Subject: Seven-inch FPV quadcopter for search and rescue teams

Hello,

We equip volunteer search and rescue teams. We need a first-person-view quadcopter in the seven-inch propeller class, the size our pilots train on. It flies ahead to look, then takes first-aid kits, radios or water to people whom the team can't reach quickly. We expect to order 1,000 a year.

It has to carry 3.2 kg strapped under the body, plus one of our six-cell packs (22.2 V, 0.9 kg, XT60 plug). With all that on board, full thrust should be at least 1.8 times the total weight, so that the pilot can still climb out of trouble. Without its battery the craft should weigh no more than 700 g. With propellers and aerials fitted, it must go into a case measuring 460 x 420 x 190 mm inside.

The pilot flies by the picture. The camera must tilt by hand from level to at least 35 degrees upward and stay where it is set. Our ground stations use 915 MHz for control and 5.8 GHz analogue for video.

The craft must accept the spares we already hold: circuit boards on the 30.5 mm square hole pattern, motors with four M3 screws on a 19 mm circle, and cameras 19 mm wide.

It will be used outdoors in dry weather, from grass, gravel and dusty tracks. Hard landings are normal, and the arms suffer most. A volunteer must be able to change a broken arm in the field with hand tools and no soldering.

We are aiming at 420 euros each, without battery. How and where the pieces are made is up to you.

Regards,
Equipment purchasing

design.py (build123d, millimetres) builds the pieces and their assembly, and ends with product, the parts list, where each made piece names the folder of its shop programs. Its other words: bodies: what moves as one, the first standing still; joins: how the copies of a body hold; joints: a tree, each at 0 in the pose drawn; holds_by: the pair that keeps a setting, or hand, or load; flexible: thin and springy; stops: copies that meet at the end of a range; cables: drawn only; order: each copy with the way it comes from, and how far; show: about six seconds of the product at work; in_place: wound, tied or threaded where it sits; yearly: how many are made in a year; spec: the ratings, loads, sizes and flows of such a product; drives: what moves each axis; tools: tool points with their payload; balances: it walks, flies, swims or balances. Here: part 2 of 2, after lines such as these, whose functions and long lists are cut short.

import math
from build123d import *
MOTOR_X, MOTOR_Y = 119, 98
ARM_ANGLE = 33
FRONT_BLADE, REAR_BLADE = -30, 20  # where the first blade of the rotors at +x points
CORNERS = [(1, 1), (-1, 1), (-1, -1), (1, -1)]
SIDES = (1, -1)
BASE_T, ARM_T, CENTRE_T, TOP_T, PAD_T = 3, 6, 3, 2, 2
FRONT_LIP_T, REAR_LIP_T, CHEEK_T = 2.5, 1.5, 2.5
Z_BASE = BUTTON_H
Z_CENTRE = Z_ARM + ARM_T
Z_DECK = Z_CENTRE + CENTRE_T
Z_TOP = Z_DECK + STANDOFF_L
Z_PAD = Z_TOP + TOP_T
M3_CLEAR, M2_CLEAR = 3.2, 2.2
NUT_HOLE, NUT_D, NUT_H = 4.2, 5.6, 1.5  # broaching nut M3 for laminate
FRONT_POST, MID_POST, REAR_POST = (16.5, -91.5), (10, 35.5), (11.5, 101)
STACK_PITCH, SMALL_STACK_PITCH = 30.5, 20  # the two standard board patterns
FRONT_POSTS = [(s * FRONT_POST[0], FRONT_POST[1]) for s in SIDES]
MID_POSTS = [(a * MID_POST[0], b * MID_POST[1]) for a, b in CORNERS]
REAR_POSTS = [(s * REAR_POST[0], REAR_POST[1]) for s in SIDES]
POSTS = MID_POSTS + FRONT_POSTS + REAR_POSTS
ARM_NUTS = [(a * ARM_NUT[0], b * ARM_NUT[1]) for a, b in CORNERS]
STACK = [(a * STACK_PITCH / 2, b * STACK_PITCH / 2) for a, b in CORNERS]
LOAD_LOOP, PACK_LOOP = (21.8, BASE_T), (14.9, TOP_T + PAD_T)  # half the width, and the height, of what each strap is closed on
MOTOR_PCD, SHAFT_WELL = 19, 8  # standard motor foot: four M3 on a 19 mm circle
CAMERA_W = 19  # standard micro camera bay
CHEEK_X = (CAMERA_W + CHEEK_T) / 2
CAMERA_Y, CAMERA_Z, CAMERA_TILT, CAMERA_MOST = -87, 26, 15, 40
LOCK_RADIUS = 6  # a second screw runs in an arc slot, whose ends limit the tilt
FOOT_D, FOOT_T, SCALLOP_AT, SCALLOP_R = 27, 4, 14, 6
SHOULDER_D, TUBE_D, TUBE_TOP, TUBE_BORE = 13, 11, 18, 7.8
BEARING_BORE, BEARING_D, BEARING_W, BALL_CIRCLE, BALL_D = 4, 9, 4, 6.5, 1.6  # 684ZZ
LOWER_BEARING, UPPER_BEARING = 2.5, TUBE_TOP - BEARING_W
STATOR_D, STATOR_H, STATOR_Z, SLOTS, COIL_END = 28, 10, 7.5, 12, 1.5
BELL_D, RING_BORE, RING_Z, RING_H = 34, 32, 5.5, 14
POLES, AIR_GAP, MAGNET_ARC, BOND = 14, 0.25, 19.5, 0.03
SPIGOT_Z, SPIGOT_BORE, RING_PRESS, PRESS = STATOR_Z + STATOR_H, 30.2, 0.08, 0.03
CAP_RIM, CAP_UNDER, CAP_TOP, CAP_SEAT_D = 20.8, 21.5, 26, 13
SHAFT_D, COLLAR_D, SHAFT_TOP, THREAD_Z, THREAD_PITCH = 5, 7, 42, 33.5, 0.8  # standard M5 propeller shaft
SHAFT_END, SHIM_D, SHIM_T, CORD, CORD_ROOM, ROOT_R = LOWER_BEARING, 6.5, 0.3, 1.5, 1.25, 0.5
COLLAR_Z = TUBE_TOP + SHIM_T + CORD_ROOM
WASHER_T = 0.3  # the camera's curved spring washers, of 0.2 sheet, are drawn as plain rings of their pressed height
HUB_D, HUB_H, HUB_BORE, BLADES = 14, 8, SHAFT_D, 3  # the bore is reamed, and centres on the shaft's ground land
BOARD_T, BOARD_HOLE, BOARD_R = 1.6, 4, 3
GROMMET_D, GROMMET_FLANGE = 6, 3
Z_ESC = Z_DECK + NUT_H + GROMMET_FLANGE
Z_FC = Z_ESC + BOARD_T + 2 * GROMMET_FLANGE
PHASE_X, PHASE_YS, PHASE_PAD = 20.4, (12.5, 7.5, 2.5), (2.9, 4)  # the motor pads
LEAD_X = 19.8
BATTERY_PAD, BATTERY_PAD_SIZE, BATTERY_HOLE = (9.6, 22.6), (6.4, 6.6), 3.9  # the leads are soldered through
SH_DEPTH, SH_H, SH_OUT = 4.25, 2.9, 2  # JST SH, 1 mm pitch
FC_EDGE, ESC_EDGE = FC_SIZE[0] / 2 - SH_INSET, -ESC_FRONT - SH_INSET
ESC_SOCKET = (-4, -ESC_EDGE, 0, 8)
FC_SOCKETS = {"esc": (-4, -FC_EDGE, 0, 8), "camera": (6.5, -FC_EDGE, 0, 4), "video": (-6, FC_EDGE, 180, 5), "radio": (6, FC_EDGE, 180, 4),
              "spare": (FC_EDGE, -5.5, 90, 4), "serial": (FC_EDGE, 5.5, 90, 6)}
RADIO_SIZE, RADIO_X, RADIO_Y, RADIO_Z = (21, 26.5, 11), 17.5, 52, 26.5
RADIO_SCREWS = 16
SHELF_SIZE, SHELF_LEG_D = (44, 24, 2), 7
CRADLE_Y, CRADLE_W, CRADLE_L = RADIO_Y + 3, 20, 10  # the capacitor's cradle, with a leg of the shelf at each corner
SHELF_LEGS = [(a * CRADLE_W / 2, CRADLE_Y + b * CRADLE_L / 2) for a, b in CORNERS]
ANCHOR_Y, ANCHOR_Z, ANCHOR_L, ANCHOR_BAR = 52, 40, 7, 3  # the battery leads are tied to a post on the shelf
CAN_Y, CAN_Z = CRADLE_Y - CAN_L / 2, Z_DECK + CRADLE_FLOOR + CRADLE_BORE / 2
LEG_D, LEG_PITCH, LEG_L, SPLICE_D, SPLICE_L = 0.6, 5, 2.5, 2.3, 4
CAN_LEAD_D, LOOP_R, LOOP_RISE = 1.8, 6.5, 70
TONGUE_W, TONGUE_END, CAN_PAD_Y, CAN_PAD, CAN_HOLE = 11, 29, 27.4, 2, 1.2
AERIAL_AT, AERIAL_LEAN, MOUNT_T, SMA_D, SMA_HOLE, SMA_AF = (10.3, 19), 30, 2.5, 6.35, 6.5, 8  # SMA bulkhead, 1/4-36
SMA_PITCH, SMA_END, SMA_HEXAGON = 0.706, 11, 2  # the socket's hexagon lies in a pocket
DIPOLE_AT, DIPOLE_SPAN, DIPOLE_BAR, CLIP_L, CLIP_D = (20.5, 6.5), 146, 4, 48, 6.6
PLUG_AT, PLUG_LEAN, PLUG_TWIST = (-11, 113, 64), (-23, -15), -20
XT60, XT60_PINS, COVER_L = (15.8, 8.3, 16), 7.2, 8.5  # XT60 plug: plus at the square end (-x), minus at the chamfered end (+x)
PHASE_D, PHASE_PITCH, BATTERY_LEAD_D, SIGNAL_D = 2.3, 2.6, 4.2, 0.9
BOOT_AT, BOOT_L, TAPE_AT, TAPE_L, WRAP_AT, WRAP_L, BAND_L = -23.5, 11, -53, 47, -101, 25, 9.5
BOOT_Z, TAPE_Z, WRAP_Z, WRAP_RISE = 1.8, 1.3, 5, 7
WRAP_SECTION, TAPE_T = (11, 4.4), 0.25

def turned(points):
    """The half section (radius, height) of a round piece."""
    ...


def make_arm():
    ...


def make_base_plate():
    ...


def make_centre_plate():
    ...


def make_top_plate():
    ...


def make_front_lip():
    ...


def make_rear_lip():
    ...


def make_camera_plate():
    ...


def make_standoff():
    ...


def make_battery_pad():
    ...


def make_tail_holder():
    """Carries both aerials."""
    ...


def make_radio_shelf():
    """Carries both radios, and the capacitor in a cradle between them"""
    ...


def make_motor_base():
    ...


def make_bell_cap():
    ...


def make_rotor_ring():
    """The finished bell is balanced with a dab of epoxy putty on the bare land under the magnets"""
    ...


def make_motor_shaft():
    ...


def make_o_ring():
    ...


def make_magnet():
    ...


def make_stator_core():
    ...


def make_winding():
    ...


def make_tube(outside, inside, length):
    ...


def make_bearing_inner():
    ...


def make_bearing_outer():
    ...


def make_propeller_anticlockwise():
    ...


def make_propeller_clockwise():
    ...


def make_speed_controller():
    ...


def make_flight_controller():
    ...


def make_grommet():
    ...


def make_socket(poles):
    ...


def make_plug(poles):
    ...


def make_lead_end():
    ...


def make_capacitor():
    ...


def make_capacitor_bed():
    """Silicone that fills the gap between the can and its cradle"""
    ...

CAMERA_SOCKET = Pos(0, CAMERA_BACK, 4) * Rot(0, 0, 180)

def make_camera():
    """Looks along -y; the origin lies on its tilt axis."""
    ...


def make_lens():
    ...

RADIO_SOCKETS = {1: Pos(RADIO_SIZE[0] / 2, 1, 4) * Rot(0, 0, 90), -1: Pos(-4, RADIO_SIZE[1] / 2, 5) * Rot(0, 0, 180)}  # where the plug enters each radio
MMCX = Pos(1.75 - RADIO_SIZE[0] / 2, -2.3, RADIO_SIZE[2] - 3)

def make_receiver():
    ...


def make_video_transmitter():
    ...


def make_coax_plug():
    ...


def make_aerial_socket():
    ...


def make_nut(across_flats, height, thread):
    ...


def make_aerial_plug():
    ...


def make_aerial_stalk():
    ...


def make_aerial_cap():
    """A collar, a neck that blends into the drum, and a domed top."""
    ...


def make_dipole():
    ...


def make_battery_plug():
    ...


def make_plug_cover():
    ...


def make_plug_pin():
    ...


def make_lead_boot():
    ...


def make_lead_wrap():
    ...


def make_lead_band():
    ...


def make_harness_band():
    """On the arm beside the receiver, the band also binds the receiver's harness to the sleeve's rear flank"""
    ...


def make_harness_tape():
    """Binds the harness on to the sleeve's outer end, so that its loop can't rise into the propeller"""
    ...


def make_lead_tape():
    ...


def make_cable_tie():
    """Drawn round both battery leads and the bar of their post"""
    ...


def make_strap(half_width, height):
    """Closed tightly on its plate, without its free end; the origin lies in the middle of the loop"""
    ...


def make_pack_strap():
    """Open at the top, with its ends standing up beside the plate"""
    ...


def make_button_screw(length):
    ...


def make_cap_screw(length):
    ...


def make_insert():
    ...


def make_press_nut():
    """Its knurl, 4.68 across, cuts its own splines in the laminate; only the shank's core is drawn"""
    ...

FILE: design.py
def make_propeller_nut():
    r = SHAFT_D / 2
    with BuildPart() as nut:
        revolve(turned([(r, 0), (5.75, 0), (5.75, 0.9), (3.9, 1.8), (3.9, 6.2), (3.3, 7), (r, 7)]))
        with BuildSketch(Plane.XY.offset(1)):
            RegularPolygon(4, 6, major_radius=False)
            Circle(r, mode=Mode.SUBTRACT)
        extrude(amount=4)
    return nut.part


# ================================================================ places
FLIP = Rot(180, 0, 0)
NUMBERS = range(1, 5)
SENSES = [a * b for a, b in CORNERS]  # 1: anticlockwise from above


def mirrored(angle, a):
    return angle if a > 0 else 180 - angle


MOUNTS = [Pos(a * MOTOR_X, b * MOTOR_Y, Z_CENTRE) * Rot(0, 0, mirrored(b * ARM_ANGLE, a)) for a, b in CORNERS]
ROTORS = [Pos(a * MOTOR_X, b * MOTOR_Y, Z_CENTRE) * Rot(0, 0, mirrored(REAR_BLADE if b > 0 else FRONT_BLADE, a)) for a, b in CORNERS]
WRAP = Pos(WRAP_AT, 0, WRAP_Z) * Rot(0, WRAP_RISE, 0)
FLANK = MOUNTS[0] * WRAP * Pos(0, (WRAP_SECTION[0] + SIGNAL_D) / 2, 0)  # where the receiver's harness lies against the sleeve
CAMERA = Pos(0, CAMERA_Y, CAMERA_Z) * Rot(-CAMERA_TILT, 0, 0)
CAMERA_SEATS = [CAMERA * Pos(s * (CAMERA_W / 2 + CHEEK_T), 0, z) * Rot(0, s * 90, 0) for s in SIDES for z in (0, LOCK_RADIUS)]
TAIL = Pos(0, REAR_POST[1], Z_DECK)
AERIAL = TAIL * Pos(0, *AERIAL_AT) * Rot(-AERIAL_LEAN, 0, 0)
DIPOLE = TAIL * Pos(0, *DIPOLE_AT)
PLUG = Pos(PLUG_AT) * Rot(*PLUG_LEAN, PLUG_TWIST)
RECEIVER, TRANSMITTER = (Pos(s * RADIO_X, RADIO_Y, RADIO_Z) for s in SIDES)
COAX_PLUG = TRANSMITTER * MMCX
SOCKETS = {name: Pos(x, y, Z_FC + BOARD_T) * Rot(0, 0, way) for name, (x, y, way, _) in FC_SOCKETS.items()}
SOCKETS["power"] = Pos(*ESC_SOCKET[:2], Z_ESC + BOARD_T)
SOCKETS["receiver"], SOCKETS["transmitter"] = RECEIVER * RADIO_SOCKETS[1], TRANSMITTER * RADIO_SOCKETS[-1]
SOCKETS["lens"] = CAMERA * CAMERA_SOCKET

if __name__ == "__main__":
    arm, standoff, camera_plate = make_arm(), make_standoff(), make_camera_plate()
    base, core, winding, cap, ring, shaft, magnet = make_motor_base(), make_stator_core(), make_winding(), make_bell_cap(), make_rotor_ring(), make_motor_shaft(), make_magnet()
    inner, outer, washer = make_bearing_inner(), make_bearing_outer(), make_tube(5, M2_CLEAR, WASHER_T)
    shim, o_ring = make_tube(SHIM_D, BEARING_BORE, SHIM_T), make_o_ring()
    anticlockwise, clockwise, propeller_nut = make_propeller_anticlockwise(), make_propeller_clockwise(), make_propeller_nut()
    m3 = {length: make_button_screw(length) for length in (6, 8, 10, 14, 18, 25)}
    m2, long_m2 = make_cap_screw(5), make_cap_screw(6)
    press_nut, insert, nylon_nut, grommet = make_press_nut(), make_insert(), make_nut(5.5, 2.4, 3), make_grommet()
    socket, plug, pin = {poles: make_socket(poles) for poles in (4, 5, 6, 8)}, {poles: make_plug(poles) for poles in (4, 5, 8)}, make_plug_pin()
    boot, tape, wrap, band, lead_end = make_lead_boot(), make_lead_tape(), make_lead_wrap(), make_lead_band(), make_lead_end()
    splice = make_tube(SPLICE_D, CAN_LEAD_D, SPLICE_L)
    assembly = Compound(children=[
        Pos(0, 0, Z_CENTRE) * make_centre_plate(),  # Centre plate-1
        Pos(0, 0, Z_BASE) * make_base_plate(),  # Base plate-1
        Pos(0, 0, Z_TOP) * make_top_plate(),  # Top plate-1
        Pos(0, 0, Z_PAD) * make_battery_pad(),  # Battery pad-1
        Pos(0, 0, Z_BASE + (LOAD_LOOP[1] + PRESS) / 2) * make_strap(LOAD_LOOP[0], LOAD_LOOP[1] - PRESS),  # Load strap-1
        Pos(0, 0, Z_TOP + PACK_LOOP[1] / 2) * make_pack_strap(),  # Pack strap-1
        Pos(0, 0, Z_CENTRE - FRONT_LIP_T) * make_front_lip(),  # Front lip-1
        Pos(0, 0, Z_CENTRE - REAR_LIP_T) * make_rear_lip(),  # Rear lip-1
        *[m * (Pos(0, 0, -ARM_T) if s > 0 else FLIP) * arm for m, s in zip(MOUNTS, SENSES)],  # Arm
        *[Pos(x, y, Z_DECK) * standoff for x, y in POSTS],  # Standoff
        *[Pos(x, y, Z_DECK) * press_nut for x, y in ARM_NUTS + STACK],  # Press nut
        *[Pos(x, y, Z_BASE) * FLIP * m3[14] for x, y in ARM_NUTS],  # Arm screw
        *[Pos(x, y, Z_BASE) * FLIP * m3[18] for x, y in MID_POSTS],  # Standoff screw
        *[Pos(x, y, Z_CENTRE - FRONT_LIP_T) * FLIP * m3[10] for x, y in FRONT_POSTS],  # Lip screw
        *[Pos(x, y, Z_CENTRE - REAR_LIP_T) * FLIP * m3[10] for x, y in REAR_POSTS],  # Lip screw
        *[Pos(x, y, Z_PAD) * m3[8] for x, y in POSTS],  # Top screw
        *[Pos(x, y, Z_CENTRE) * FLIP * m3[25] for x, y in STACK],  # Stack screw
        *[m * base for m in MOUNTS],  # Motor base
        *[m * Pos(0, 0, STATOR_Z) * core for m in MOUNTS],  # Stator core
        *[m * Pos(0, 0, STATOR_Z) * winding for m in MOUNTS],  # Stator winding
        *[m * Pos(0, 0, z) * outer for m in MOUNTS for z in (LOWER_BEARING, UPPER_BEARING)],  # Bearing outer ring
        *[m * Pos(0, 0, z) * inner for m in MOUNTS for z in (LOWER_BEARING, UPPER_BEARING)],  # Bearing inner ring
        *[m * Rot(0, 0, 45 + 90 * k) * Pos(MOTOR_PCD / 2, 0, -ARM_T) * FLIP * m3[10] for m in MOUNTS for k in range(4)],  # Motor screw
        *[r * shaft for r in ROTORS],  # Motor shaft
        *[r * cap for r in ROTORS],  # Bell cap
        *[r * Pos(0, 0, RING_Z) * ring for r in ROTORS],  # Rotor ring
        *[r * Rot(0, 0, 360 / POLES * (k + 0.5) - MAGNET_ARC / 2) * Pos(0, 0, STATOR_Z) * magnet for r in ROTORS for k in range(POLES)],  # Magnet
        *[r * Pos(0, 0, TUBE_TOP) * shim for r in ROTORS],  # Bearing shim
        *[r * Pos(0, 0, COLLAR_Z - CORD_ROOM / 2) * o_ring for r in ROTORS],  # Preload ring
        *[r * Pos(0, 0, SHAFT_END - WASHER_T) * washer for r in ROTORS],  # Shaft washer
        *[r * Pos(0, 0, SHAFT_END - WASHER_T) * FLIP * m2 for r in ROTORS],  # Shaft screw
        *[r * Pos(0, 0, CAP_TOP) * anticlockwise for r in ROTORS[0::2]],  # Propeller anticlockwise
        *[r * Pos(0, 0, CAP_TOP) * clockwise for r in ROTORS[1::2]],  # Propeller clockwise
        *[r * Pos(0, 0, CAP_TOP + HUB_H) * propeller_nut for r in ROTORS],  # Propeller nut
        *[m * Pos(BOOT_AT, 0, BOOT_Z) * boot for m in MOUNTS],  # Lead boot
        *[m * Pos(TAPE_AT, 0, 0) * tape for m in MOUNTS],  # Lead tape
        *[m * WRAP * wrap for m in MOUNTS],  # Lead sleeve
        *[m * Pos(WRAP_AT, 0) * band for m in MOUNTS[1:]],  # Lead band
        MOUNTS[0] * Pos(WRAP_AT, 0) * make_harness_band(),  # Harness band-1
        MOUNTS[0] * Pos(WRAP_AT, 0) * make_harness_tape(),  # Harness tape-1
        Pos(0, 0, Z_ESC) * make_speed_controller(),  # Speed controller-1
        *[Pos(a * PHASE_X, b * y, Z_ESC + BOARD_T) * lead_end for a, b in CORNERS for y in PHASE_YS],  # Lead end
        Pos(0, 0, Z_FC) * make_flight_controller(),  # Flight controller-1
        *[Pos(x, y, z) * grommet for z in (Z_ESC, Z_FC) for x, y in STACK],  # Grommet
        *[Pos(x, y, Z_FC + BOARD_T + GROMMET_FLANGE) * nylon_nut for x, y in STACK],  # Stack nut
        Pos(0, CAN_Y, CAN_Z) * make_capacitor(),  # Capacitor-1
        Pos(0, CRADLE_Y, CAN_Z) * make_capacitor_bed(),  # Capacitor bed-1
        *[Pos(s * LEG_PITCH / 2, CAN_Y, CAN_Z) * Rot(90, 0, 0) * splice for s in SIDES],  # Splice sleeve
        *[SOCKETS[name] * socket[8] for name in ("power", "esc")],  # Eight-way socket
        SOCKETS["serial"] * socket[6],  # Six-way socket-1
        SOCKETS["video"] * socket[5],  # Five-way socket-1
        *[SOCKETS[name] * socket[4] for name in ("camera", "radio", "spare")],  # Four-way socket
        *[SOCKETS[name] * plug[8] for name in ("power", "esc")],  # Eight-way plug
        *[SOCKETS[name] * plug[5] for name in ("video", "transmitter")],  # Five-way plug
        *[SOCKETS[name] * plug[4] for name in ("camera", "radio", "receiver", "lens")],  # Four-way plug
        *[Location(Plane.YZ.offset(s * CHEEK_X - CHEEK_T / 2)) * Pos(0, Z_DECK) * camera_plate for s in SIDES],  # Camera plate
        CAMERA * make_camera(),  # Camera-1
        CAMERA * make_lens(),  # Camera lens-1
        *[seat * washer for seat in CAMERA_SEATS],  # Camera washer
        *[seat * Pos(0, 0, WASHER_T) * long_m2 for seat in CAMERA_SEATS],  # Camera screw
        Pos(0, RADIO_Y, Z_DECK) * make_radio_shelf(),  # Radio shelf-1
        *[Pos(x, y, Z_DECK) * FLIP * insert for x, y in SHELF_LEGS],  # Shelf insert
        *[Pos(x, y, Z_CENTRE) * FLIP * m3[6] for x, y in SHELF_LEGS],  # Shelf screw
        Pos(0, ANCHOR_Y, ANCHOR_Z) * make_cable_tie(),  # Cable tie-1
        RECEIVER * make_receiver(),  # Receiver-1
        TRANSMITTER * make_video_transmitter(),  # Video transmitter-1
        *[Pos(a * RADIO_X, RADIO_Y + b * RADIO_SCREWS / 2, RADIO_Z - SHELF_SIZE[2]) * FLIP * m2 for a, b in CORNERS],  # Radio screw
        COAX_PLUG * make_coax_plug(),  # Coax plug-1
        TAIL * make_tail_holder(),  # Tail holder-1
        AERIAL * make_aerial_socket(),  # Aerial socket-1
        AERIAL * make_nut(SMA_AF, 2, SMA_D),  # Aerial nut-1
        AERIAL * make_aerial_plug(),  # Aerial plug-1
        AERIAL * make_aerial_stalk(),  # Aerial stalk-1
        AERIAL * make_aerial_cap(),  # Aerial cap-1
        DIPOLE * make_dipole(),  # Dipole-1
        PLUG * make_battery_plug(),  # Battery plug-1
        PLUG * make_plug_cover(),  # Plug cover-1
        *[PLUG * Pos(s * XT60_PINS / 2, 0) * pin for s in SIDES],  # Plug pin
    ])


# ================================================================ product
def copies(name, first, last=None):
    """copies("Arm", 4) gives Arm-1 to Arm-4; copies("Arm", 2, 3) gives Arm-2 and Arm-3."""
    return [f"{name}-{k}" for k in (range(first, last + 1) if last else range(1, first + 1))]


def of_motor(name, motor, each):
    return copies(name, (motor - 1) * each + 1, motor * each)


def propeller(motor):
    return f"Propeller {'anticlockwise' if motor % 2 else 'clockwise'}-{(motor + 1) // 2}"


def at(place, *p):
    return [round(v, 2) for v in (place * Pos(*p)).position]


def toward(place, *d):
    return [round(v, 3) for v in (place * Pos(*d)).position - place.position]


def tapped(d, pitch, start, end, male=False):
    return {"male": male, "d": d, "pitch": pitch, "from": list(start), "to": list(end)}


def put(names, way, travel):
    return {"put": names, "from": list(way), "travel": travel}


def motor_leads(motor):
    """Three phases: from the coils, along the arm, over the centre plate's edge, one above the other to their pads."""
    (a, b), mount, leads = CORNERS[motor - 1], MOUNTS[motor - 1], []
    pad = Z_ESC + BOARD_T + PHASE_D / 2
    for k, y in enumerate(PHASE_YS):
        v, inward, high = (k - 1) * PHASE_PITCH * a * b, toward(mount, -1, 0, 0), pad + 0.2 + k * (PHASE_D - 0.1)
        leads.append({"d": PHASE_D, "finish": "black rubber", "through": [
            ["frame", at(mount, -10, v, STATOR_Z - COIL_END - PHASE_D / 2), toward(mount, -0.85, 0, -0.5)],
            ["frame", at(mount, BOOT_AT + BOOT_L / 2, v, BOOT_Z), inward],
            ["frame", at(mount, BOOT_AT - BOOT_L / 2 + 1, v, BOOT_Z), inward],
            ["frame", at(mount, TAPE_AT + TAPE_L / 2 - 3, v, TAPE_Z), inward],
            ["frame", at(mount, TAPE_AT - TAPE_L / 2, v, TAPE_Z), inward],
            ["frame", at(mount * WRAP, WRAP_L / 2, v, 0), toward(mount * WRAP, -1, 0, 0)],
            ["frame", at(mount * WRAP, -WRAP_L / 2, v, 0), toward(mount * WRAP, -1, 0, 0)],
            ["frame", [a * (LEAD_X + 1.2 - k), b * (PHASE_YS[0] + 9), high], [a * 0.15 * (k - 1), -b, 0.1 * k]],
            ["frame", [a * LEAD_X, b * (y + 0.8), pad + 0.7 * k], [0, -b, -0.6 * k]]]})
    return leads


def harness(start, end, colours, way, body="frame"):
    """Thin wires side by side from one plug to another; way lists (point, direction, the direction in which they lie side by side)."""
    wires = []
    for k, colour in enumerate(colours):
        off = k - (FC_SOCKETS[start][3] - 1) / 2
        wires.append({"d": SIGNAL_D, "finish": f"{colour} rubber", "through": [
            ["frame", at(SOCKETS[start], off, -SH_OUT, SH_H / 2), toward(SOCKETS[start], 0, -1, 0)],
            *[["frame", [round(p[i] + off * across[i], 2) for i in range(3)], list(d)] for p, d, across in way],
            [body, at(SOCKETS[end], off if body == "frame" else -off, -SH_OUT, SH_H / 2), toward(SOCKETS[end], 0, 1, 0)]]})
    return wires


def battery_lead(side, colour, way):
    return {"d": BATTERY_LEAD_D, "finish": f"{colour} rubber", "through": [
        ["frame", [side * BATTERY_PAD[0], BATTERY_PAD[1], Z_ESC + BOARD_T + BATTERY_LEAD_D / 2], [-side * 0.1, 1, 0.15]],
        ["frame", [side * 4, 34.5, 31], [-side * 0.25, 0.7, 0.65]],
        ["frame", [side * BATTERY_LEAD_D / 2, ANCHOR_Y - 2, ANCHOR_Z], [0, 1, 0]],
        *[["frame", list(p), list(d)] for p, d in way],
        ["frame", at(PLUG, side * XT60_PINS / 2, 0, 0), toward(PLUG, 0, 0, 1)],
        ["frame", at(PLUG, side * XT60_PINS / 2, 0, 4), toward(PLUG, 0, 0, 1)]]}


def capacitor_lead(side, colour):
    """Up from its hole in the board, over the relief loop, and into the splice on the capacitor's leg."""
    x = side * LEG_PITCH / 2
    centre = Pos(x, CAN_PAD_Y, Z_ESC + BOARD_T) * Rot(LOOP_RISE, 0, 0) * Pos(0, 0, -LOOP_R)
    loop = [centre * Rot(-k * LOOP_RISE / 2, 0, 0) for k in range(4)]
    return {"d": CAN_LEAD_D, "finish": f"{colour} rubber", "through": [
        *[["frame", at(place, 0, 0, LOOP_R), toward(place, *AFT)] for place in loop],
        *[["frame", [x, CAN_Y - length, CAN_Z], list(AFT)] for length in (SPLICE_L, LEG_L)]]}


def motor_steps(n):
    outers, inners = of_motor("Bearing outer ring", n, 2), of_motor("Bearing inner ring", n, 2)
    return [
        {"group": f"bell {n}", "steps": [
            {"put": [f"Bell cap-{n}"]}, put([f"Motor shaft-{n}"], BELOW, 26), put([f"Rotor ring-{n}"], BELOW, 20), put(of_motor("Magnet", n, POLES), BELOW, 18),
            put([f"Preload ring-{n}"], BELOW, 20), put([f"Bearing shim-{n}"], BELOW, 20)]},
        {"group": f"motor {n}", "steps": [
            {"put": [f"Motor base-{n}"]}, put([outers[0], inners[0]], BELOW, 10), put([outers[1], inners[1]], ABOVE, 8),
            put([f"Stator core-{n}", f"Stator winding-{n}"], ABOVE, 16), put([f"@bell {n}"], ABOVE, 22),
            put([f"Shaft washer-{n}"], BELOW, 6), put([f"Shaft screw-{n}"], BELOW, 10)]},
        put([f"@motor {n}"], ABOVE, 10), put(of_motor("Motor screw", n, 4), BELOW, 14)]


ABOVE, BELOW, AFT, FORE = (0, 0, 1), (0, 0, -1), (0, 1, 0), (0, -1, 0)
ROTOR_NAMES = ["rear left rotor", "rear right rotor", "front right rotor", "front left rotor"]  # as the pilot sees them
PHENOLIC = {"material": "phenolic laminate", "finish": "#2b2c2f plastic"}
CARBON = {"material": "carbon fibre laminate", "finish": "#2b2c2f plastic"}
BLACK_STEEL = {"finish": "blackened steel"}
STATOR = "wound stator 2810, 12 slots, 1300 rpm/V, 45 A"
CAMERA_UNIT = "FPV micro camera 19 x 19, analogue, 5 V 0.6 W"
AERIAL_UNIT = "5.8 GHz video aerial 150 mm, SMA plug"
PLUG_UNIT = "XT60H battery plug 60 A, with cover"
CONTROL_SOCKETS = ["Eight-way socket-2", "Six-way socket-1", "Five-way socket-1", *copies("Four-way socket", 3)]
BANDS = ["Harness band-1", *copies("Lead band", 3)]
RADIO_THREADS = [tapped(2, 0.4, (0, s * RADIO_SCREWS / 2, 0), (0, s * RADIO_SCREWS / 2, 4)) for s in SIDES]

product = {
    "name": "Seven-inch FPV quadcopter",
    "yearly": 1000,
    "balances": True,
    "pieces": {
        "Centre plate": {"folder": "centre_plate", **PHENOLIC},
        "Base plate": {"folder": "base_plate", **PHENOLIC},
        "Top plate": {"folder": "top_plate", "material": "phenolic laminate", "finish": "#3a3b3f plastic"},
        "Front lip": {"folder": "front_lip", **PHENOLIC},
        "Rear lip": {"folder": "rear_lip", **PHENOLIC},
        "Arm": {"folder": "arm", **CARBON},
        "Camera plate": {"folder": "camera_plate", **PHENOLIC},
        "Battery pad": {"folder": "battery_pad", "material": "rubber EPDM", "finish": "#232427 rubber"},
        "Standoff": {"folder": "standoff", "material": "aluminium 6061-T6", "finish": "black anodised"},
        "Tail holder": {"folder": "tail_holder", "material": "PA12", "finish": "black plastic"},
        "Radio shelf": {"folder": "radio_shelf", "material": "PA12", "finish": "black plastic"},
        "Motor base": {"folder": "motor_base", "material": "aluminium 6061-T6", "finish": "black anodised"},
        "Bell cap": {"folder": "bell_cap", "material": "aluminium 7075-T6", "finish": "black anodised"},
        "Rotor ring": {"folder": "rotor_ring", "material": "mild steel S235", "finish": "#26282c paint"},
        "Motor shaft": {"folder": "motor_shaft", "material": "stainless steel 420", "finish": "stainless steel"},
        "Propeller anticlockwise": {"folder": "propeller_anticlockwise", "material": "PA6-GF30", "finish": "#24252a plastic"},
        "Propeller clockwise": {"folder": "propeller_clockwise", "material": "PA6-GF30", "finish": "#24252a plastic"},
        "Speed controller": {"folder": "speed_controller", "material": "FR4", "finish": "black plastic"},
        "Flight controller": {"folder": "flight_controller", "material": "FR4", "finish": "black plastic"},
        "Stator core": {"bought": STATOR, "material": "electrical steel", "finish": "dark green paint", "grams": 18},
        "Stator winding": {"bought": STATOR, "material": "copper", "finish": "copper", "grams": 13},
        "Magnet": {"bought": "arc magnet N52H, 10 x 5.1 x 1.3, nickel plated", "material": "neodymium", "finish": "nickel", "grams": 0.5},
        "Bearing outer ring": {"bought": "BEARING 684"},
        "Bearing inner ring": {"bought": "BEARING 684"},
        "Bearing shim": {"bought": "shim washer 4 x 6.5 x 0.3", "material": "brass", "finish": "brass", "grams": 0.05},
        "Preload ring": {"bought": "ORING 4x1.5"},
        "Shaft washer": {"bought": "ISO7089 M2"},
        "Shaft screw": {"bought": "ISO4762 M2x5"},
        "Camera screw": {"bought": "ISO4762 M2x6 with nylon thread lock patch", **BLACK_STEEL},
        "Camera washer": {"bought": "curved spring washer M2, 5 x 2.2 x 0.2", "material": "steel", **BLACK_STEEL, "grams": 0.02},
        "Load strap": {"bought": "polyester webbing strap 20 x 700 with cam buckle, 500 N", "material": "fabric", "finish": "#2c2d30 rubber", "grams": 30},
        "Pack strap": {"bought": "rubberised webbing strap 20 x 300 with plastic buckle", "material": "fabric", "finish": "#2c2d30 rubber", "grams": 10, "flexible": True},
        "Radio screw": {"bought": "ISO4762 M2x5", **BLACK_STEEL},
        "Shelf screw": {"bought": "ISO7380 M3x6", **BLACK_STEEL},
        "Top screw": {"bought": "ISO7380 M3x8", "finish": "#77787a steel"},
        "Lip screw": {"bought": "ISO7380 M3x10", **BLACK_STEEL},
        "Motor screw": {"bought": "ISO7380 M3x10", **BLACK_STEEL},
        "Arm screw": {"bought": "ISO7380 M3x14", **BLACK_STEEL},
        "Standoff screw": {"bought": "ISO7380 M3x18", **BLACK_STEEL},
        "Stack screw": {"bought": "ISO7380 M3x25", **BLACK_STEEL},
        "Press nut": {"bought": "broaching nut KF2-M3 for laminates, knurled shank", "material": "steel", "finish": "zinc steel", "grams": 0.3,
                      "threads": [tapped(3, 0.5, (0, 0, -NUT_H), (0, 0, NUT_H))]},
        "Shelf insert": {"bought": "INSERT M3x4"},
        "Stack nut": {"bought": "nylon hexagon nut M3", "material": "PA6", "finish": "black plastic", "grams": 0.06, "threads": [tapped(3, 0.5, (0, 0, 0), (0, 0, 2.4))]},
        "Propeller nut": {"bought": "flanged nylon-insert locknut M5", "material": "steel", **BLACK_STEEL, "grams": 1.9, "threads": [tapped(SHAFT_D, THREAD_PITCH, (0, 0, 0), (0, 0, 7))]},
        "Grommet": {"bought": "silicone damping grommet M3, for a 4 mm hole", "material": "silicone", "finish": "black rubber", "grams": 0.15},
        "Capacitor": {"bought": "electrolytic capacitor EEU-FR1V102, 1000 uF 35 V, 18 mOhm, 12.5 x 20", "material": "aluminium", "finish": "black plastic", "grams": 4},
        "Capacitor bed": {"bought": "neutral-cure silicone adhesive, one bead", "material": "silicone", "finish": "black rubber", "grams": 0.35},
        "Splice sleeve": {"bought": "heat-shrink sleeve 2.4 mm, 4 long", "material": "polyolefin", "finish": "black rubber", "grams": 0.01},
        "Cable tie": {"bought": "cable tie 2.5 x 100, trimmed", "material": "PA6", "finish": "black plastic", "grams": 0.15},
        "Eight-way socket": {"bought": "JST SH socket SM08B-SRSS-TB", "material": "PA6", "finish": "white plastic", "grams": 0.15},
        "Six-way socket": {"bought": "JST SH socket SM06B-SRSS-TB", "material": "PA6", "finish": "white plastic", "grams": 0.12},
        "Five-way socket": {"bought": "JST SH socket SM05B-SRSS-TB", "material": "PA6", "finish": "white plastic", "grams": 0.11},
        "Four-way socket": {"bought": "JST SH socket SM04B-SRSS-TB", "material": "PA6", "finish": "white plastic", "grams": 0.1},
        "Eight-way plug": {"bought": "JST SH plug SHR-08V-S", "material": "PA6", "finish": "white plastic", "grams": 0.1},
        "Five-way plug": {"bought": "JST SH plug SHR-05V-S", "material": "PA6", "finish": "white plastic", "grams": 0.07},
        "Four-way plug": {"bought": "JST SH plug SHR-04V-S", "material": "PA6", "finish": "white plastic", "grams": 0.06},
        "Camera": {"bought": CAMERA_UNIT, "material": "aluminium", "finish": "black plastic", "grams": 8,
                   "threads": [tapped(2, 0.4, (s * CAMERA_W / 2, 0, z), (s * (CAMERA_W / 2 - 3.5), 0, z)) for s in SIDES for z in (0, LOCK_RADIUS)]},
        "Camera lens": {"bought": CAMERA_UNIT, "material": "glass", "finish": "#10141c plastic", "grams": 0.3},
        "Receiver": {"bought": "cased radio control receiver 915 MHz, 5 V 0.5 W", "material": "ABS", "finish": "#2e3034 plastic", "grams": 8, "threads": RADIO_THREADS},
        "Video transmitter": {"bought": "5.8 GHz video transmitter with heat sink, 7 to 26 V 8 W", "material": "aluminium", "finish": "black anodised", "grams": 13, "threads": RADIO_THREADS},
        "Coax plug": {"bought": "MMCX right-angle plug of the pigtail", "material": "brass", "finish": "gold", "grams": 0.5},
        "Aerial socket": {"bought": "SMA bulkhead socket of the pigtail", "material": "brass", "finish": "gold", "grams": 3,
                          "threads": [tapped(SMA_D, SMA_PITCH, (0, 0, 8), (0, 0, -MOUNT_T), True)]},
        "Aerial nut": {"bought": "SMA panel nut 1/4-36", "material": "brass", "finish": "gold", "grams": 0.4, "threads": [tapped(SMA_D, SMA_PITCH, (0, 0, 0), (0, 0, 2))]},
        "Aerial plug": {"bought": AERIAL_UNIT, "material": "brass", "finish": "gold", "grams": 3, "threads": [tapped(SMA_D, SMA_PITCH, (0, 0, 3.5), (0, 0, 8))]},
        "Aerial stalk": {"bought": AERIAL_UNIT, "material": "PVC", "finish": "black plastic", "grams": 5},
        "Aerial cap": {"bought": AERIAL_UNIT, "material": "ABS", "finish": "#55575c plastic", "grams": 3},
        "Dipole": {"bought": "915 MHz T dipole aerial with coaxial lead", "material": "PVC", "finish": "black plastic", "grams": 3.5},
        "Battery plug": {"bought": PLUG_UNIT, "material": "PA6", "finish": "#f6bc14 plastic", "grams": 1.6},
        "Plug cover": {"bought": PLUG_UNIT, "material": "PA6", "finish": "#333438 plastic", "grams": 0.8},

        "Plug pin": {"bought": PLUG_UNIT, "material": "brass", "finish": "gold", "grams": 1.2},
        "Lead end": {"bought": "tinned end of an 18 AWG silicone lead", "material": "copper", "finish": "tin", "grams": 0.1},
        "Lead boot": {"bought": "heat-shrink sleeve 8 mm, 11 long", "material": "polyolefin", "finish": "black rubber", "grams": 0.15},
        "Lead sleeve": {"bought": "glue-lined heat-shrink sleeve 10 mm, 25 long", "material": "polyolefin", "finish": "#2c2d30 rubber", "grams": 0.7, "flexible": True},
        "Lead band": {"bought": "cloth tape 9 mm, wound", "material": "fabric", "finish": "#2c2d30 rubber", "grams": 0.15},
        "Harness band": {"bought": "cloth tape 9 mm, wound", "material": "fabric", "finish": "#2c2d30 rubber", "grams": 0.15},
        "Harness tape": {"bought": "cloth tape 8 mm, wound", "material": "fabric", "finish": "#2c2d30 rubber", "grams": 0.07},
        "Lead tape": {"bought": "glossy filament tape, 47 long", "material": "PET", "finish": "#55565a plastic", "grams": 0.25, "flexible": True},
    },
    "bodies": {
        "frame": ["Centre plate-1"],
        **{name: [f"{p}-{n}" for p in ("Motor shaft", "Bell cap", "Rotor ring", "Preload ring", "Bearing shim", "Shaft washer", "Shaft screw", "Propeller nut")]
           + [propeller(n)] + of_motor("Magnet", n, POLES) + of_motor("Bearing inner ring", n, 2) for n, name in zip(NUMBERS, ROTOR_NAMES)},
        "camera": ["Camera-1", "Camera lens-1", "Four-way plug-4", *copies("Camera screw", 4), *copies("Camera washer", 4)],
    },
    "joins": [
        *[[nut, "Centre plate-1", "press"] for nut in copies("Press nut", 8)],
        *[[insert, "Radio shelf-1", "press"] for insert in copies("Shelf insert", 4)],  # knurled and set hot
        *[[ring, f"Motor base-{n}", "glue"] for n in NUMBERS for ring in of_motor("Bearing outer ring", n, 2)],
        *[[magnet, f"Rotor ring-{n}", "glue"] for n in NUMBERS for magnet in of_motor("Magnet", n, POLES)],
        *[[f"{a}-{n}", f"{b}-{n}", how] for n in NUMBERS for a, b, how in (
            ("Stator core", "Motor base", "glue"), ("Motor shaft", "Bell cap", "press"), ("Rotor ring", "Bell cap", "press"),
            ("Lead tape", "Arm", "glue"))],
        *[[band, f"{part}-{n}", "glue"] for n, band in [*zip(NUMBERS, BANDS), (1, "Harness tape-1")] for part in ("Lead sleeve", "Arm")],
        *[[f"Shaft screw-{n}", f"Motor shaft-{n}", "glue"] for n in NUMBERS],  # thread lock
        *[[screw, f"Motor base-{n}", "glue"] for n in NUMBERS for screw in of_motor("Motor screw", n, 4)],  # thread lock
        *[["Capacitor bed-1", part, "glue"] for part in ("Capacitor-1", "Radio shelf-1")],
        ["Battery pad-1", "Top plate-1", "glue"],
        ["Load strap-1", "Base plate-1", "press"],  # drawn tight by hand
        ["Pack strap-1", "Top plate-1", "glue"],
        ["Dipole-1", "Tail holder-1", "snap"],
        *[["Tail holder-1", post, "press"] for post in copies("Standoff", 7, 8)],
        *[[end, "Speed controller-1", "solder"] for end in copies("Lead end", 12)],
        ["Eight-way socket-1", "Speed controller-1", "solder"],
        *[[socket, "Flight controller-1", "solder"] for socket in CONTROL_SOCKETS],
        # The plugs hold by their contacts' grip and a small detent, and pull out by hand
        *[[f"Eight-way plug-{k}", f"Eight-way socket-{k}", "press"] for k in (1, 2)],
        *[[plug, socket, "press"] for plug, socket in zip(copies("Five-way plug", 2), ["Five-way socket-1", "Video transmitter-1"])],
        *[[plug, socket, "press"] for plug, socket in zip(copies("Four-way plug", 4), copies("Four-way socket", 2) + ["Receiver-1", "Camera-1"])],
        ["Coax plug-1", "Video transmitter-1", "press"],  # it snaps in by a spring ring
    ],
    "joints": [
        *[{"name": name, "type": "hinge", "on": "frame", "moves": name, "at": at(mount, 0, 0, UPPER_BEARING), "axis": [0, 0, sense]}
          for name, mount, sense in zip(ROTOR_NAMES, MOUNTS, SENSES)],
        {"name": "camera tilt", "type": "hinge", "on": "frame", "moves": "camera", "at": [0, CAMERA_Y, CAMERA_Z], "axis": [-1, 0, 0],
         "range": [-CAMERA_TILT, CAMERA_MOST - CAMERA_TILT], "holds_by": ["Camera-1", "Camera plate-1"]},
    ],
    "stops": [{"joint": "camera tilt", "at": end - CAMERA_TILT, "between": ["Camera screw-2", "Camera plate-1"]} for end in (0, CAMERA_MOST)],
    # 1300 rpm/V is 7.3 mN m an ampere: 0.2 N m at 27 A, 0.33 N m at 45 A; 28,900 rpm unloaded at 22.2 V.
    "drives": [{"joint": name, "by": [f"Stator core-{n}", f"Rotor ring-{n}"], "rated": 0.2, "peak": 0.33, "speed": 28900 * 6, "brake": False}
               for n, name in zip(NUMBERS, ROTOR_NAMES)],
    "tools": [{"on": "Base plate-1", "at": [0, 0, Z_BASE], "payload_kg": 3.2}],
    # Rails
    #   battery, 22.2 V (25.2 full): XT60 plug (60 A for good), two 12 AWG leads, speed controller with its surge clamp, and its capacitor on two 20 AWG leads
    #     hovering with the rated load takes about 45 A (11.8 N a rotor, 19 A a phase), the rated torque 81 A, and full throttle 150 A, for seconds only
    #   battery, 1 A: speed controller, eight-way harness, flight controller with a second surge clamp
    #   10 V, 0.3 A: step-down converter on the speed controller, for the gate drivers
    #   12 V, 1 A: step-down converter on the flight controller, for the video transmitter
    #   5 V, 2 A: step-down converter on the flight controller, for camera and receiver; 3.3 V, 0.3 A: a regulator on each board
    # Loads
    #   each motor, 27 A for good and 45 A peak: one three-phase bridge of 40 V transistors (2.6 W lost at 27 A), three 18 AWG leads;
    #     no brake or encoder, position is read from the idle phase
    #   camera: 5 V, ground and video from the flight controller's front socket
    #   video transmitter: 12 V, ground, video and control from its five-way rear socket; coaxial pigtail to the aerial
    #   receiver: 5 V, ground and a serial pair from its four-way rear socket; coaxial lead to the dipole
    # The battery is not part of the craft, and there is no fuse; the speed controller measures the current.
    # There is no stop button: the pilot's arming switch or a lost signal stops the motors, and pulling the plug isolates them.
    "cables": [
        *[lead for n in NUMBERS for lead in motor_leads(n)],
        battery_lead(-1, "#e02a2e", [((-3.4, 70, 41.5), (0, 1, 0)), ((-3.2, 91, 41), (0, 1, 0)), ((-5.5, 105.5, 46), (-0.4, 0.7, 0.6))]),
        battery_lead(1, "black", [((1.1, 70, 41.5), (0, 1, 0)), ((1.6, 91, 41), (0, 1, 0)), ((-0.6, 105, 47), (-0.35, 0.65, 0.7))]),
        capacitor_lead(-1, "#e02a2e"), capacitor_lead(1, "black"),
        *harness("esc", "power", ["red", "black"] + ["white"] * 6, [((ESC_SOCKET[0], -ESC_EDGE - 6.5, (Z_ESC + Z_FC + SH_H) / 2 + BOARD_T), BELOW, (1, 0, 0))]),
        *harness("camera", "lens", ["red", "black", "yellow"], [((2, -38, 36), (-0.2, -1, 0.3), (1, 0, 0)), ((-3, -58, 36), (-0.1, -1, -0.3), (1, 0, 0))], "camera"),
        *harness("video", "transmitter", ["red", "#4a2a1a", "orange", "yellow"], [
            ((-14, 29, 26), (-0.6, 0.8, -0.4), (-0.8, -0.6, 0)), ((-21, 44, 21.8), AFT, (-1, 0, 0)), ((-21.5, 62, 22), AFT, (-1, 0, 0)), ((-21.5, 72.2, 28.4), ABOVE, (-1, 0, 0))]),
        # The receiver's harness is taped to the rear arm. From there to the plug its wires are 32 to 38 mm long, each 5 mm or more too short to reach the blades.
        *harness("radio", "receiver", ["red", "#4a2a1a", "orange", "yellow"], [
            ((13, 29, 27.5), (0.45, 0.85, -0.25), (-0.88, 0.47, 0)), ((17.2, 39.3, 22), (0.4, 0.7, -0.6), (-0.85, 0.05, -0.5)),
            *[(at(FLANK, x, 0, 0), toward(FLANK, 1, 0, 0), toward(FLANK, *BELOW)) for x in (-BAND_L / 2 - 1, WRAP_L / 2)],
            ((47.6, 58.2, 21), ABOVE, (0.6, 0.8, 0)), ((39, 55.3, 31), (-1, -0.4, 0.4), (-0.3, 0.95, 0.2))]),
        {"d": 1.6, "finish": "#c8863c rubber", "through": [
            ["frame", at(COAX_PLUG, -2.6, -1.3, 1.75), [0, -1, 0]], ["frame", [-28.5, 38, 33], [0.2, -0.8, -0.6]], ["frame", [-21.3, 33, 29.2], [1, 0, -0.45]],
            ["frame", [-15.5, 43, 21.5], [0, 1, -0.3]], ["frame", [-15, 64, 18], [0.1, 1, 0]], ["frame", [0, 96, 16], [0, 1, 0]],
            ["frame", at(AERIAL, 0, 0, -SMA_END), toward(AERIAL, 0, 0, 1)]]},
        {"d": 1.2, "finish": "black rubber", "through": [
            ["frame", at(RECEIVER, -7, RADIO_SIZE[1] / 2, 4), [0, 1, 0]], ["frame", [4.5, 84, 23], [0, 1, -0.5]], ["frame", [4.5, 102, 17.5], [0, 1, 0]],
            ["frame", at(DIPOLE, 3.5, -5.5, 0), [0, 1, 0]]]},
    ],
    "order": [
        # The standoff screws stand in the base plate as pins: they, and the butting heads, line up the arms and the centre plate
        {"put": ["Base plate-1"]}, put(copies("Standoff screw", 4), BELOW, 20), *[put([arm], ABOVE, 18) for arm in copies("Arm", 4)],
        {"group": "deck", "steps": [{"put": ["Centre plate-1"]}, put(copies("Press nut", 8), ABOVE, 6), put(copies("Stack screw", 4), BELOW, 28)]},
        put(["@deck"], ABOVE, 14), put(copies("Standoff", 4), ABOVE, 10), put(copies("Arm screw", 4), BELOW, 18),
        put(["Front lip-1", "Rear lip-1"], BELOW, 10), put(copies("Lip screw", 4), BELOW, 14), put(copies("Standoff", 5, 8), ABOVE, 10),
        *[step for n in NUMBERS for step in motor_steps(n)],
        *[{"put": copies(name, 4), "in_place": "threaded"} for name in ("Lead boot", "Lead sleeve")],
        {"group": "power board", "steps": [
            {"put": ["Speed controller-1"]}, put(["Eight-way socket-1"], ABOVE, 5), put(copies("Grommet", 4), ABOVE, 10)]},
        put(["@power board"], ABOVE, 40), put(copies("Lead end", 12), ABOVE, 5),
        {"group": "control board", "steps": [
            {"put": ["Flight controller-1"]}, put(CONTROL_SOCKETS, ABOVE, 5), put(copies("Grommet", 5, 8), ABOVE, 10)]},
        put(["@control board"], ABOVE, 30), put(copies("Stack nut", 4), ABOVE, 8),
        put(copies("Eight-way plug", 2) + ["Four-way plug-1"], FORE, 5), put(["Five-way plug-1", "Four-way plug-2"], AFT, 5),
        {"group": "radios", "steps": [
            {"put": ["Radio shelf-1"]}, put(copies("Shelf insert", 4), BELOW, 6),
            put(["Capacitor-1"], AFT, 24), {"put": ["Capacitor bed-1"], "in_place": "poured"}, {"put": copies("Splice sleeve", 2), "in_place": "threaded"},
            put(["Receiver-1", "Video transmitter-1"], ABOVE, 6),
            put(copies("Radio screw", 4), BELOW, 8), put(["Coax plug-1"], ABOVE, 8), put(["Five-way plug-2"], AFT, 5), put(["Four-way plug-3"], (1, 0, 0), 5)]},
        # The capacitor's leads are soldered into the board's tongue from above, once shelf and board are both screwed down
        put(["@radios"], ABOVE, 38), put(copies("Shelf screw", 4), BELOW, 10),
        {"group": "tail", "steps": [
            {"put": ["Tail holder-1"]}, put(["Aerial socket-1"], toward(AERIAL, 0, 0, -1), 14), put(["Aerial nut-1"], toward(AERIAL, 0, 0, 1), 10), put(["Dipole-1"], AFT, 12)]},
        put(["@tail"], ABOVE, 38),
        {"group": "camera cage", "steps": [
            {"put": ["Camera-1", "Camera lens-1"]}, put(["Four-way plug-4"], toward(CAMERA, 0, 1, 0), 5),
            put(["Camera plate-1"], (1, 0, 0), 6), put(copies("Camera washer", 2), (1, 0, 0), 4), put(copies("Camera screw", 2), (1, 0, 0), 8),
            put(["Camera plate-2"], (-1, 0, 0), 6), put(copies("Camera washer", 3, 4), (-1, 0, 0), 4), put(copies("Camera screw", 3, 4), (-1, 0, 0), 8)]},
        put(["@camera cage"], ABOVE, 40),
        {"put": BANDS, "in_place": "wound"}, {"put": ["Harness tape-1"], "in_place": "wound"},
        put(copies("Lead tape", 4), ABOVE, 6),
        # The battery leads are soldered on before the flight controller goes over them; their plug is laid in place here
        {"put": ["Battery plug-1", "Plug cover-1", *copies("Plug pin", 2)], "from": toward(PLUG, 0, 0, 1), "travel": 10},
        {"put": ["Cable tie-1"], "in_place": "threaded"},
        {"group": "top", "steps": [{"put": ["Top plate-1"]}, put(["Pack strap-1"], BELOW, 8)]},
        put(["@top"], ABOVE, 8), put(copies("Top screw", 8), ABOVE, 10), put(["Battery pad-1"], ABOVE, 6),
        {"put": ["Load strap-1"], "in_place": "threaded"},
        put(["Aerial plug-1", "Aerial stalk-1", "Aerial cap-1"], toward(AERIAL, 0, 0, 1), 10),
        put([propeller(n) for n in NUMBERS], ABOVE, 20), put(copies("Propeller nut", 4), ABOVE, 12),
    ],
    "show": [
        {"move": {"camera tilt": -CAMERA_TILT}, "seconds": 0.7},
        {"move": {"camera tilt": CAMERA_MOST - CAMERA_TILT}, "seconds": 1},
        {"move": {name: 360 for name in ROTOR_NAMES}, "seconds": 1.3},
        {"move": {name: 3600 for name in ROTOR_NAMES}, "seconds": 3, "steady": True},
    ],
    "spec": {"grams": 550, "volts": 22.2, "mates": [["Centre plate-1", f"holes {STACK_PITCH}"], ["Motor base-1", f"PCD {MOTOR_PCD}"]],
             "loads": [{"on": "Motor base-1", "newtons": 22, "way": list(ABOVE), "at": at(MOUNTS[0], 0, 0, FOOT_T)}]},
}
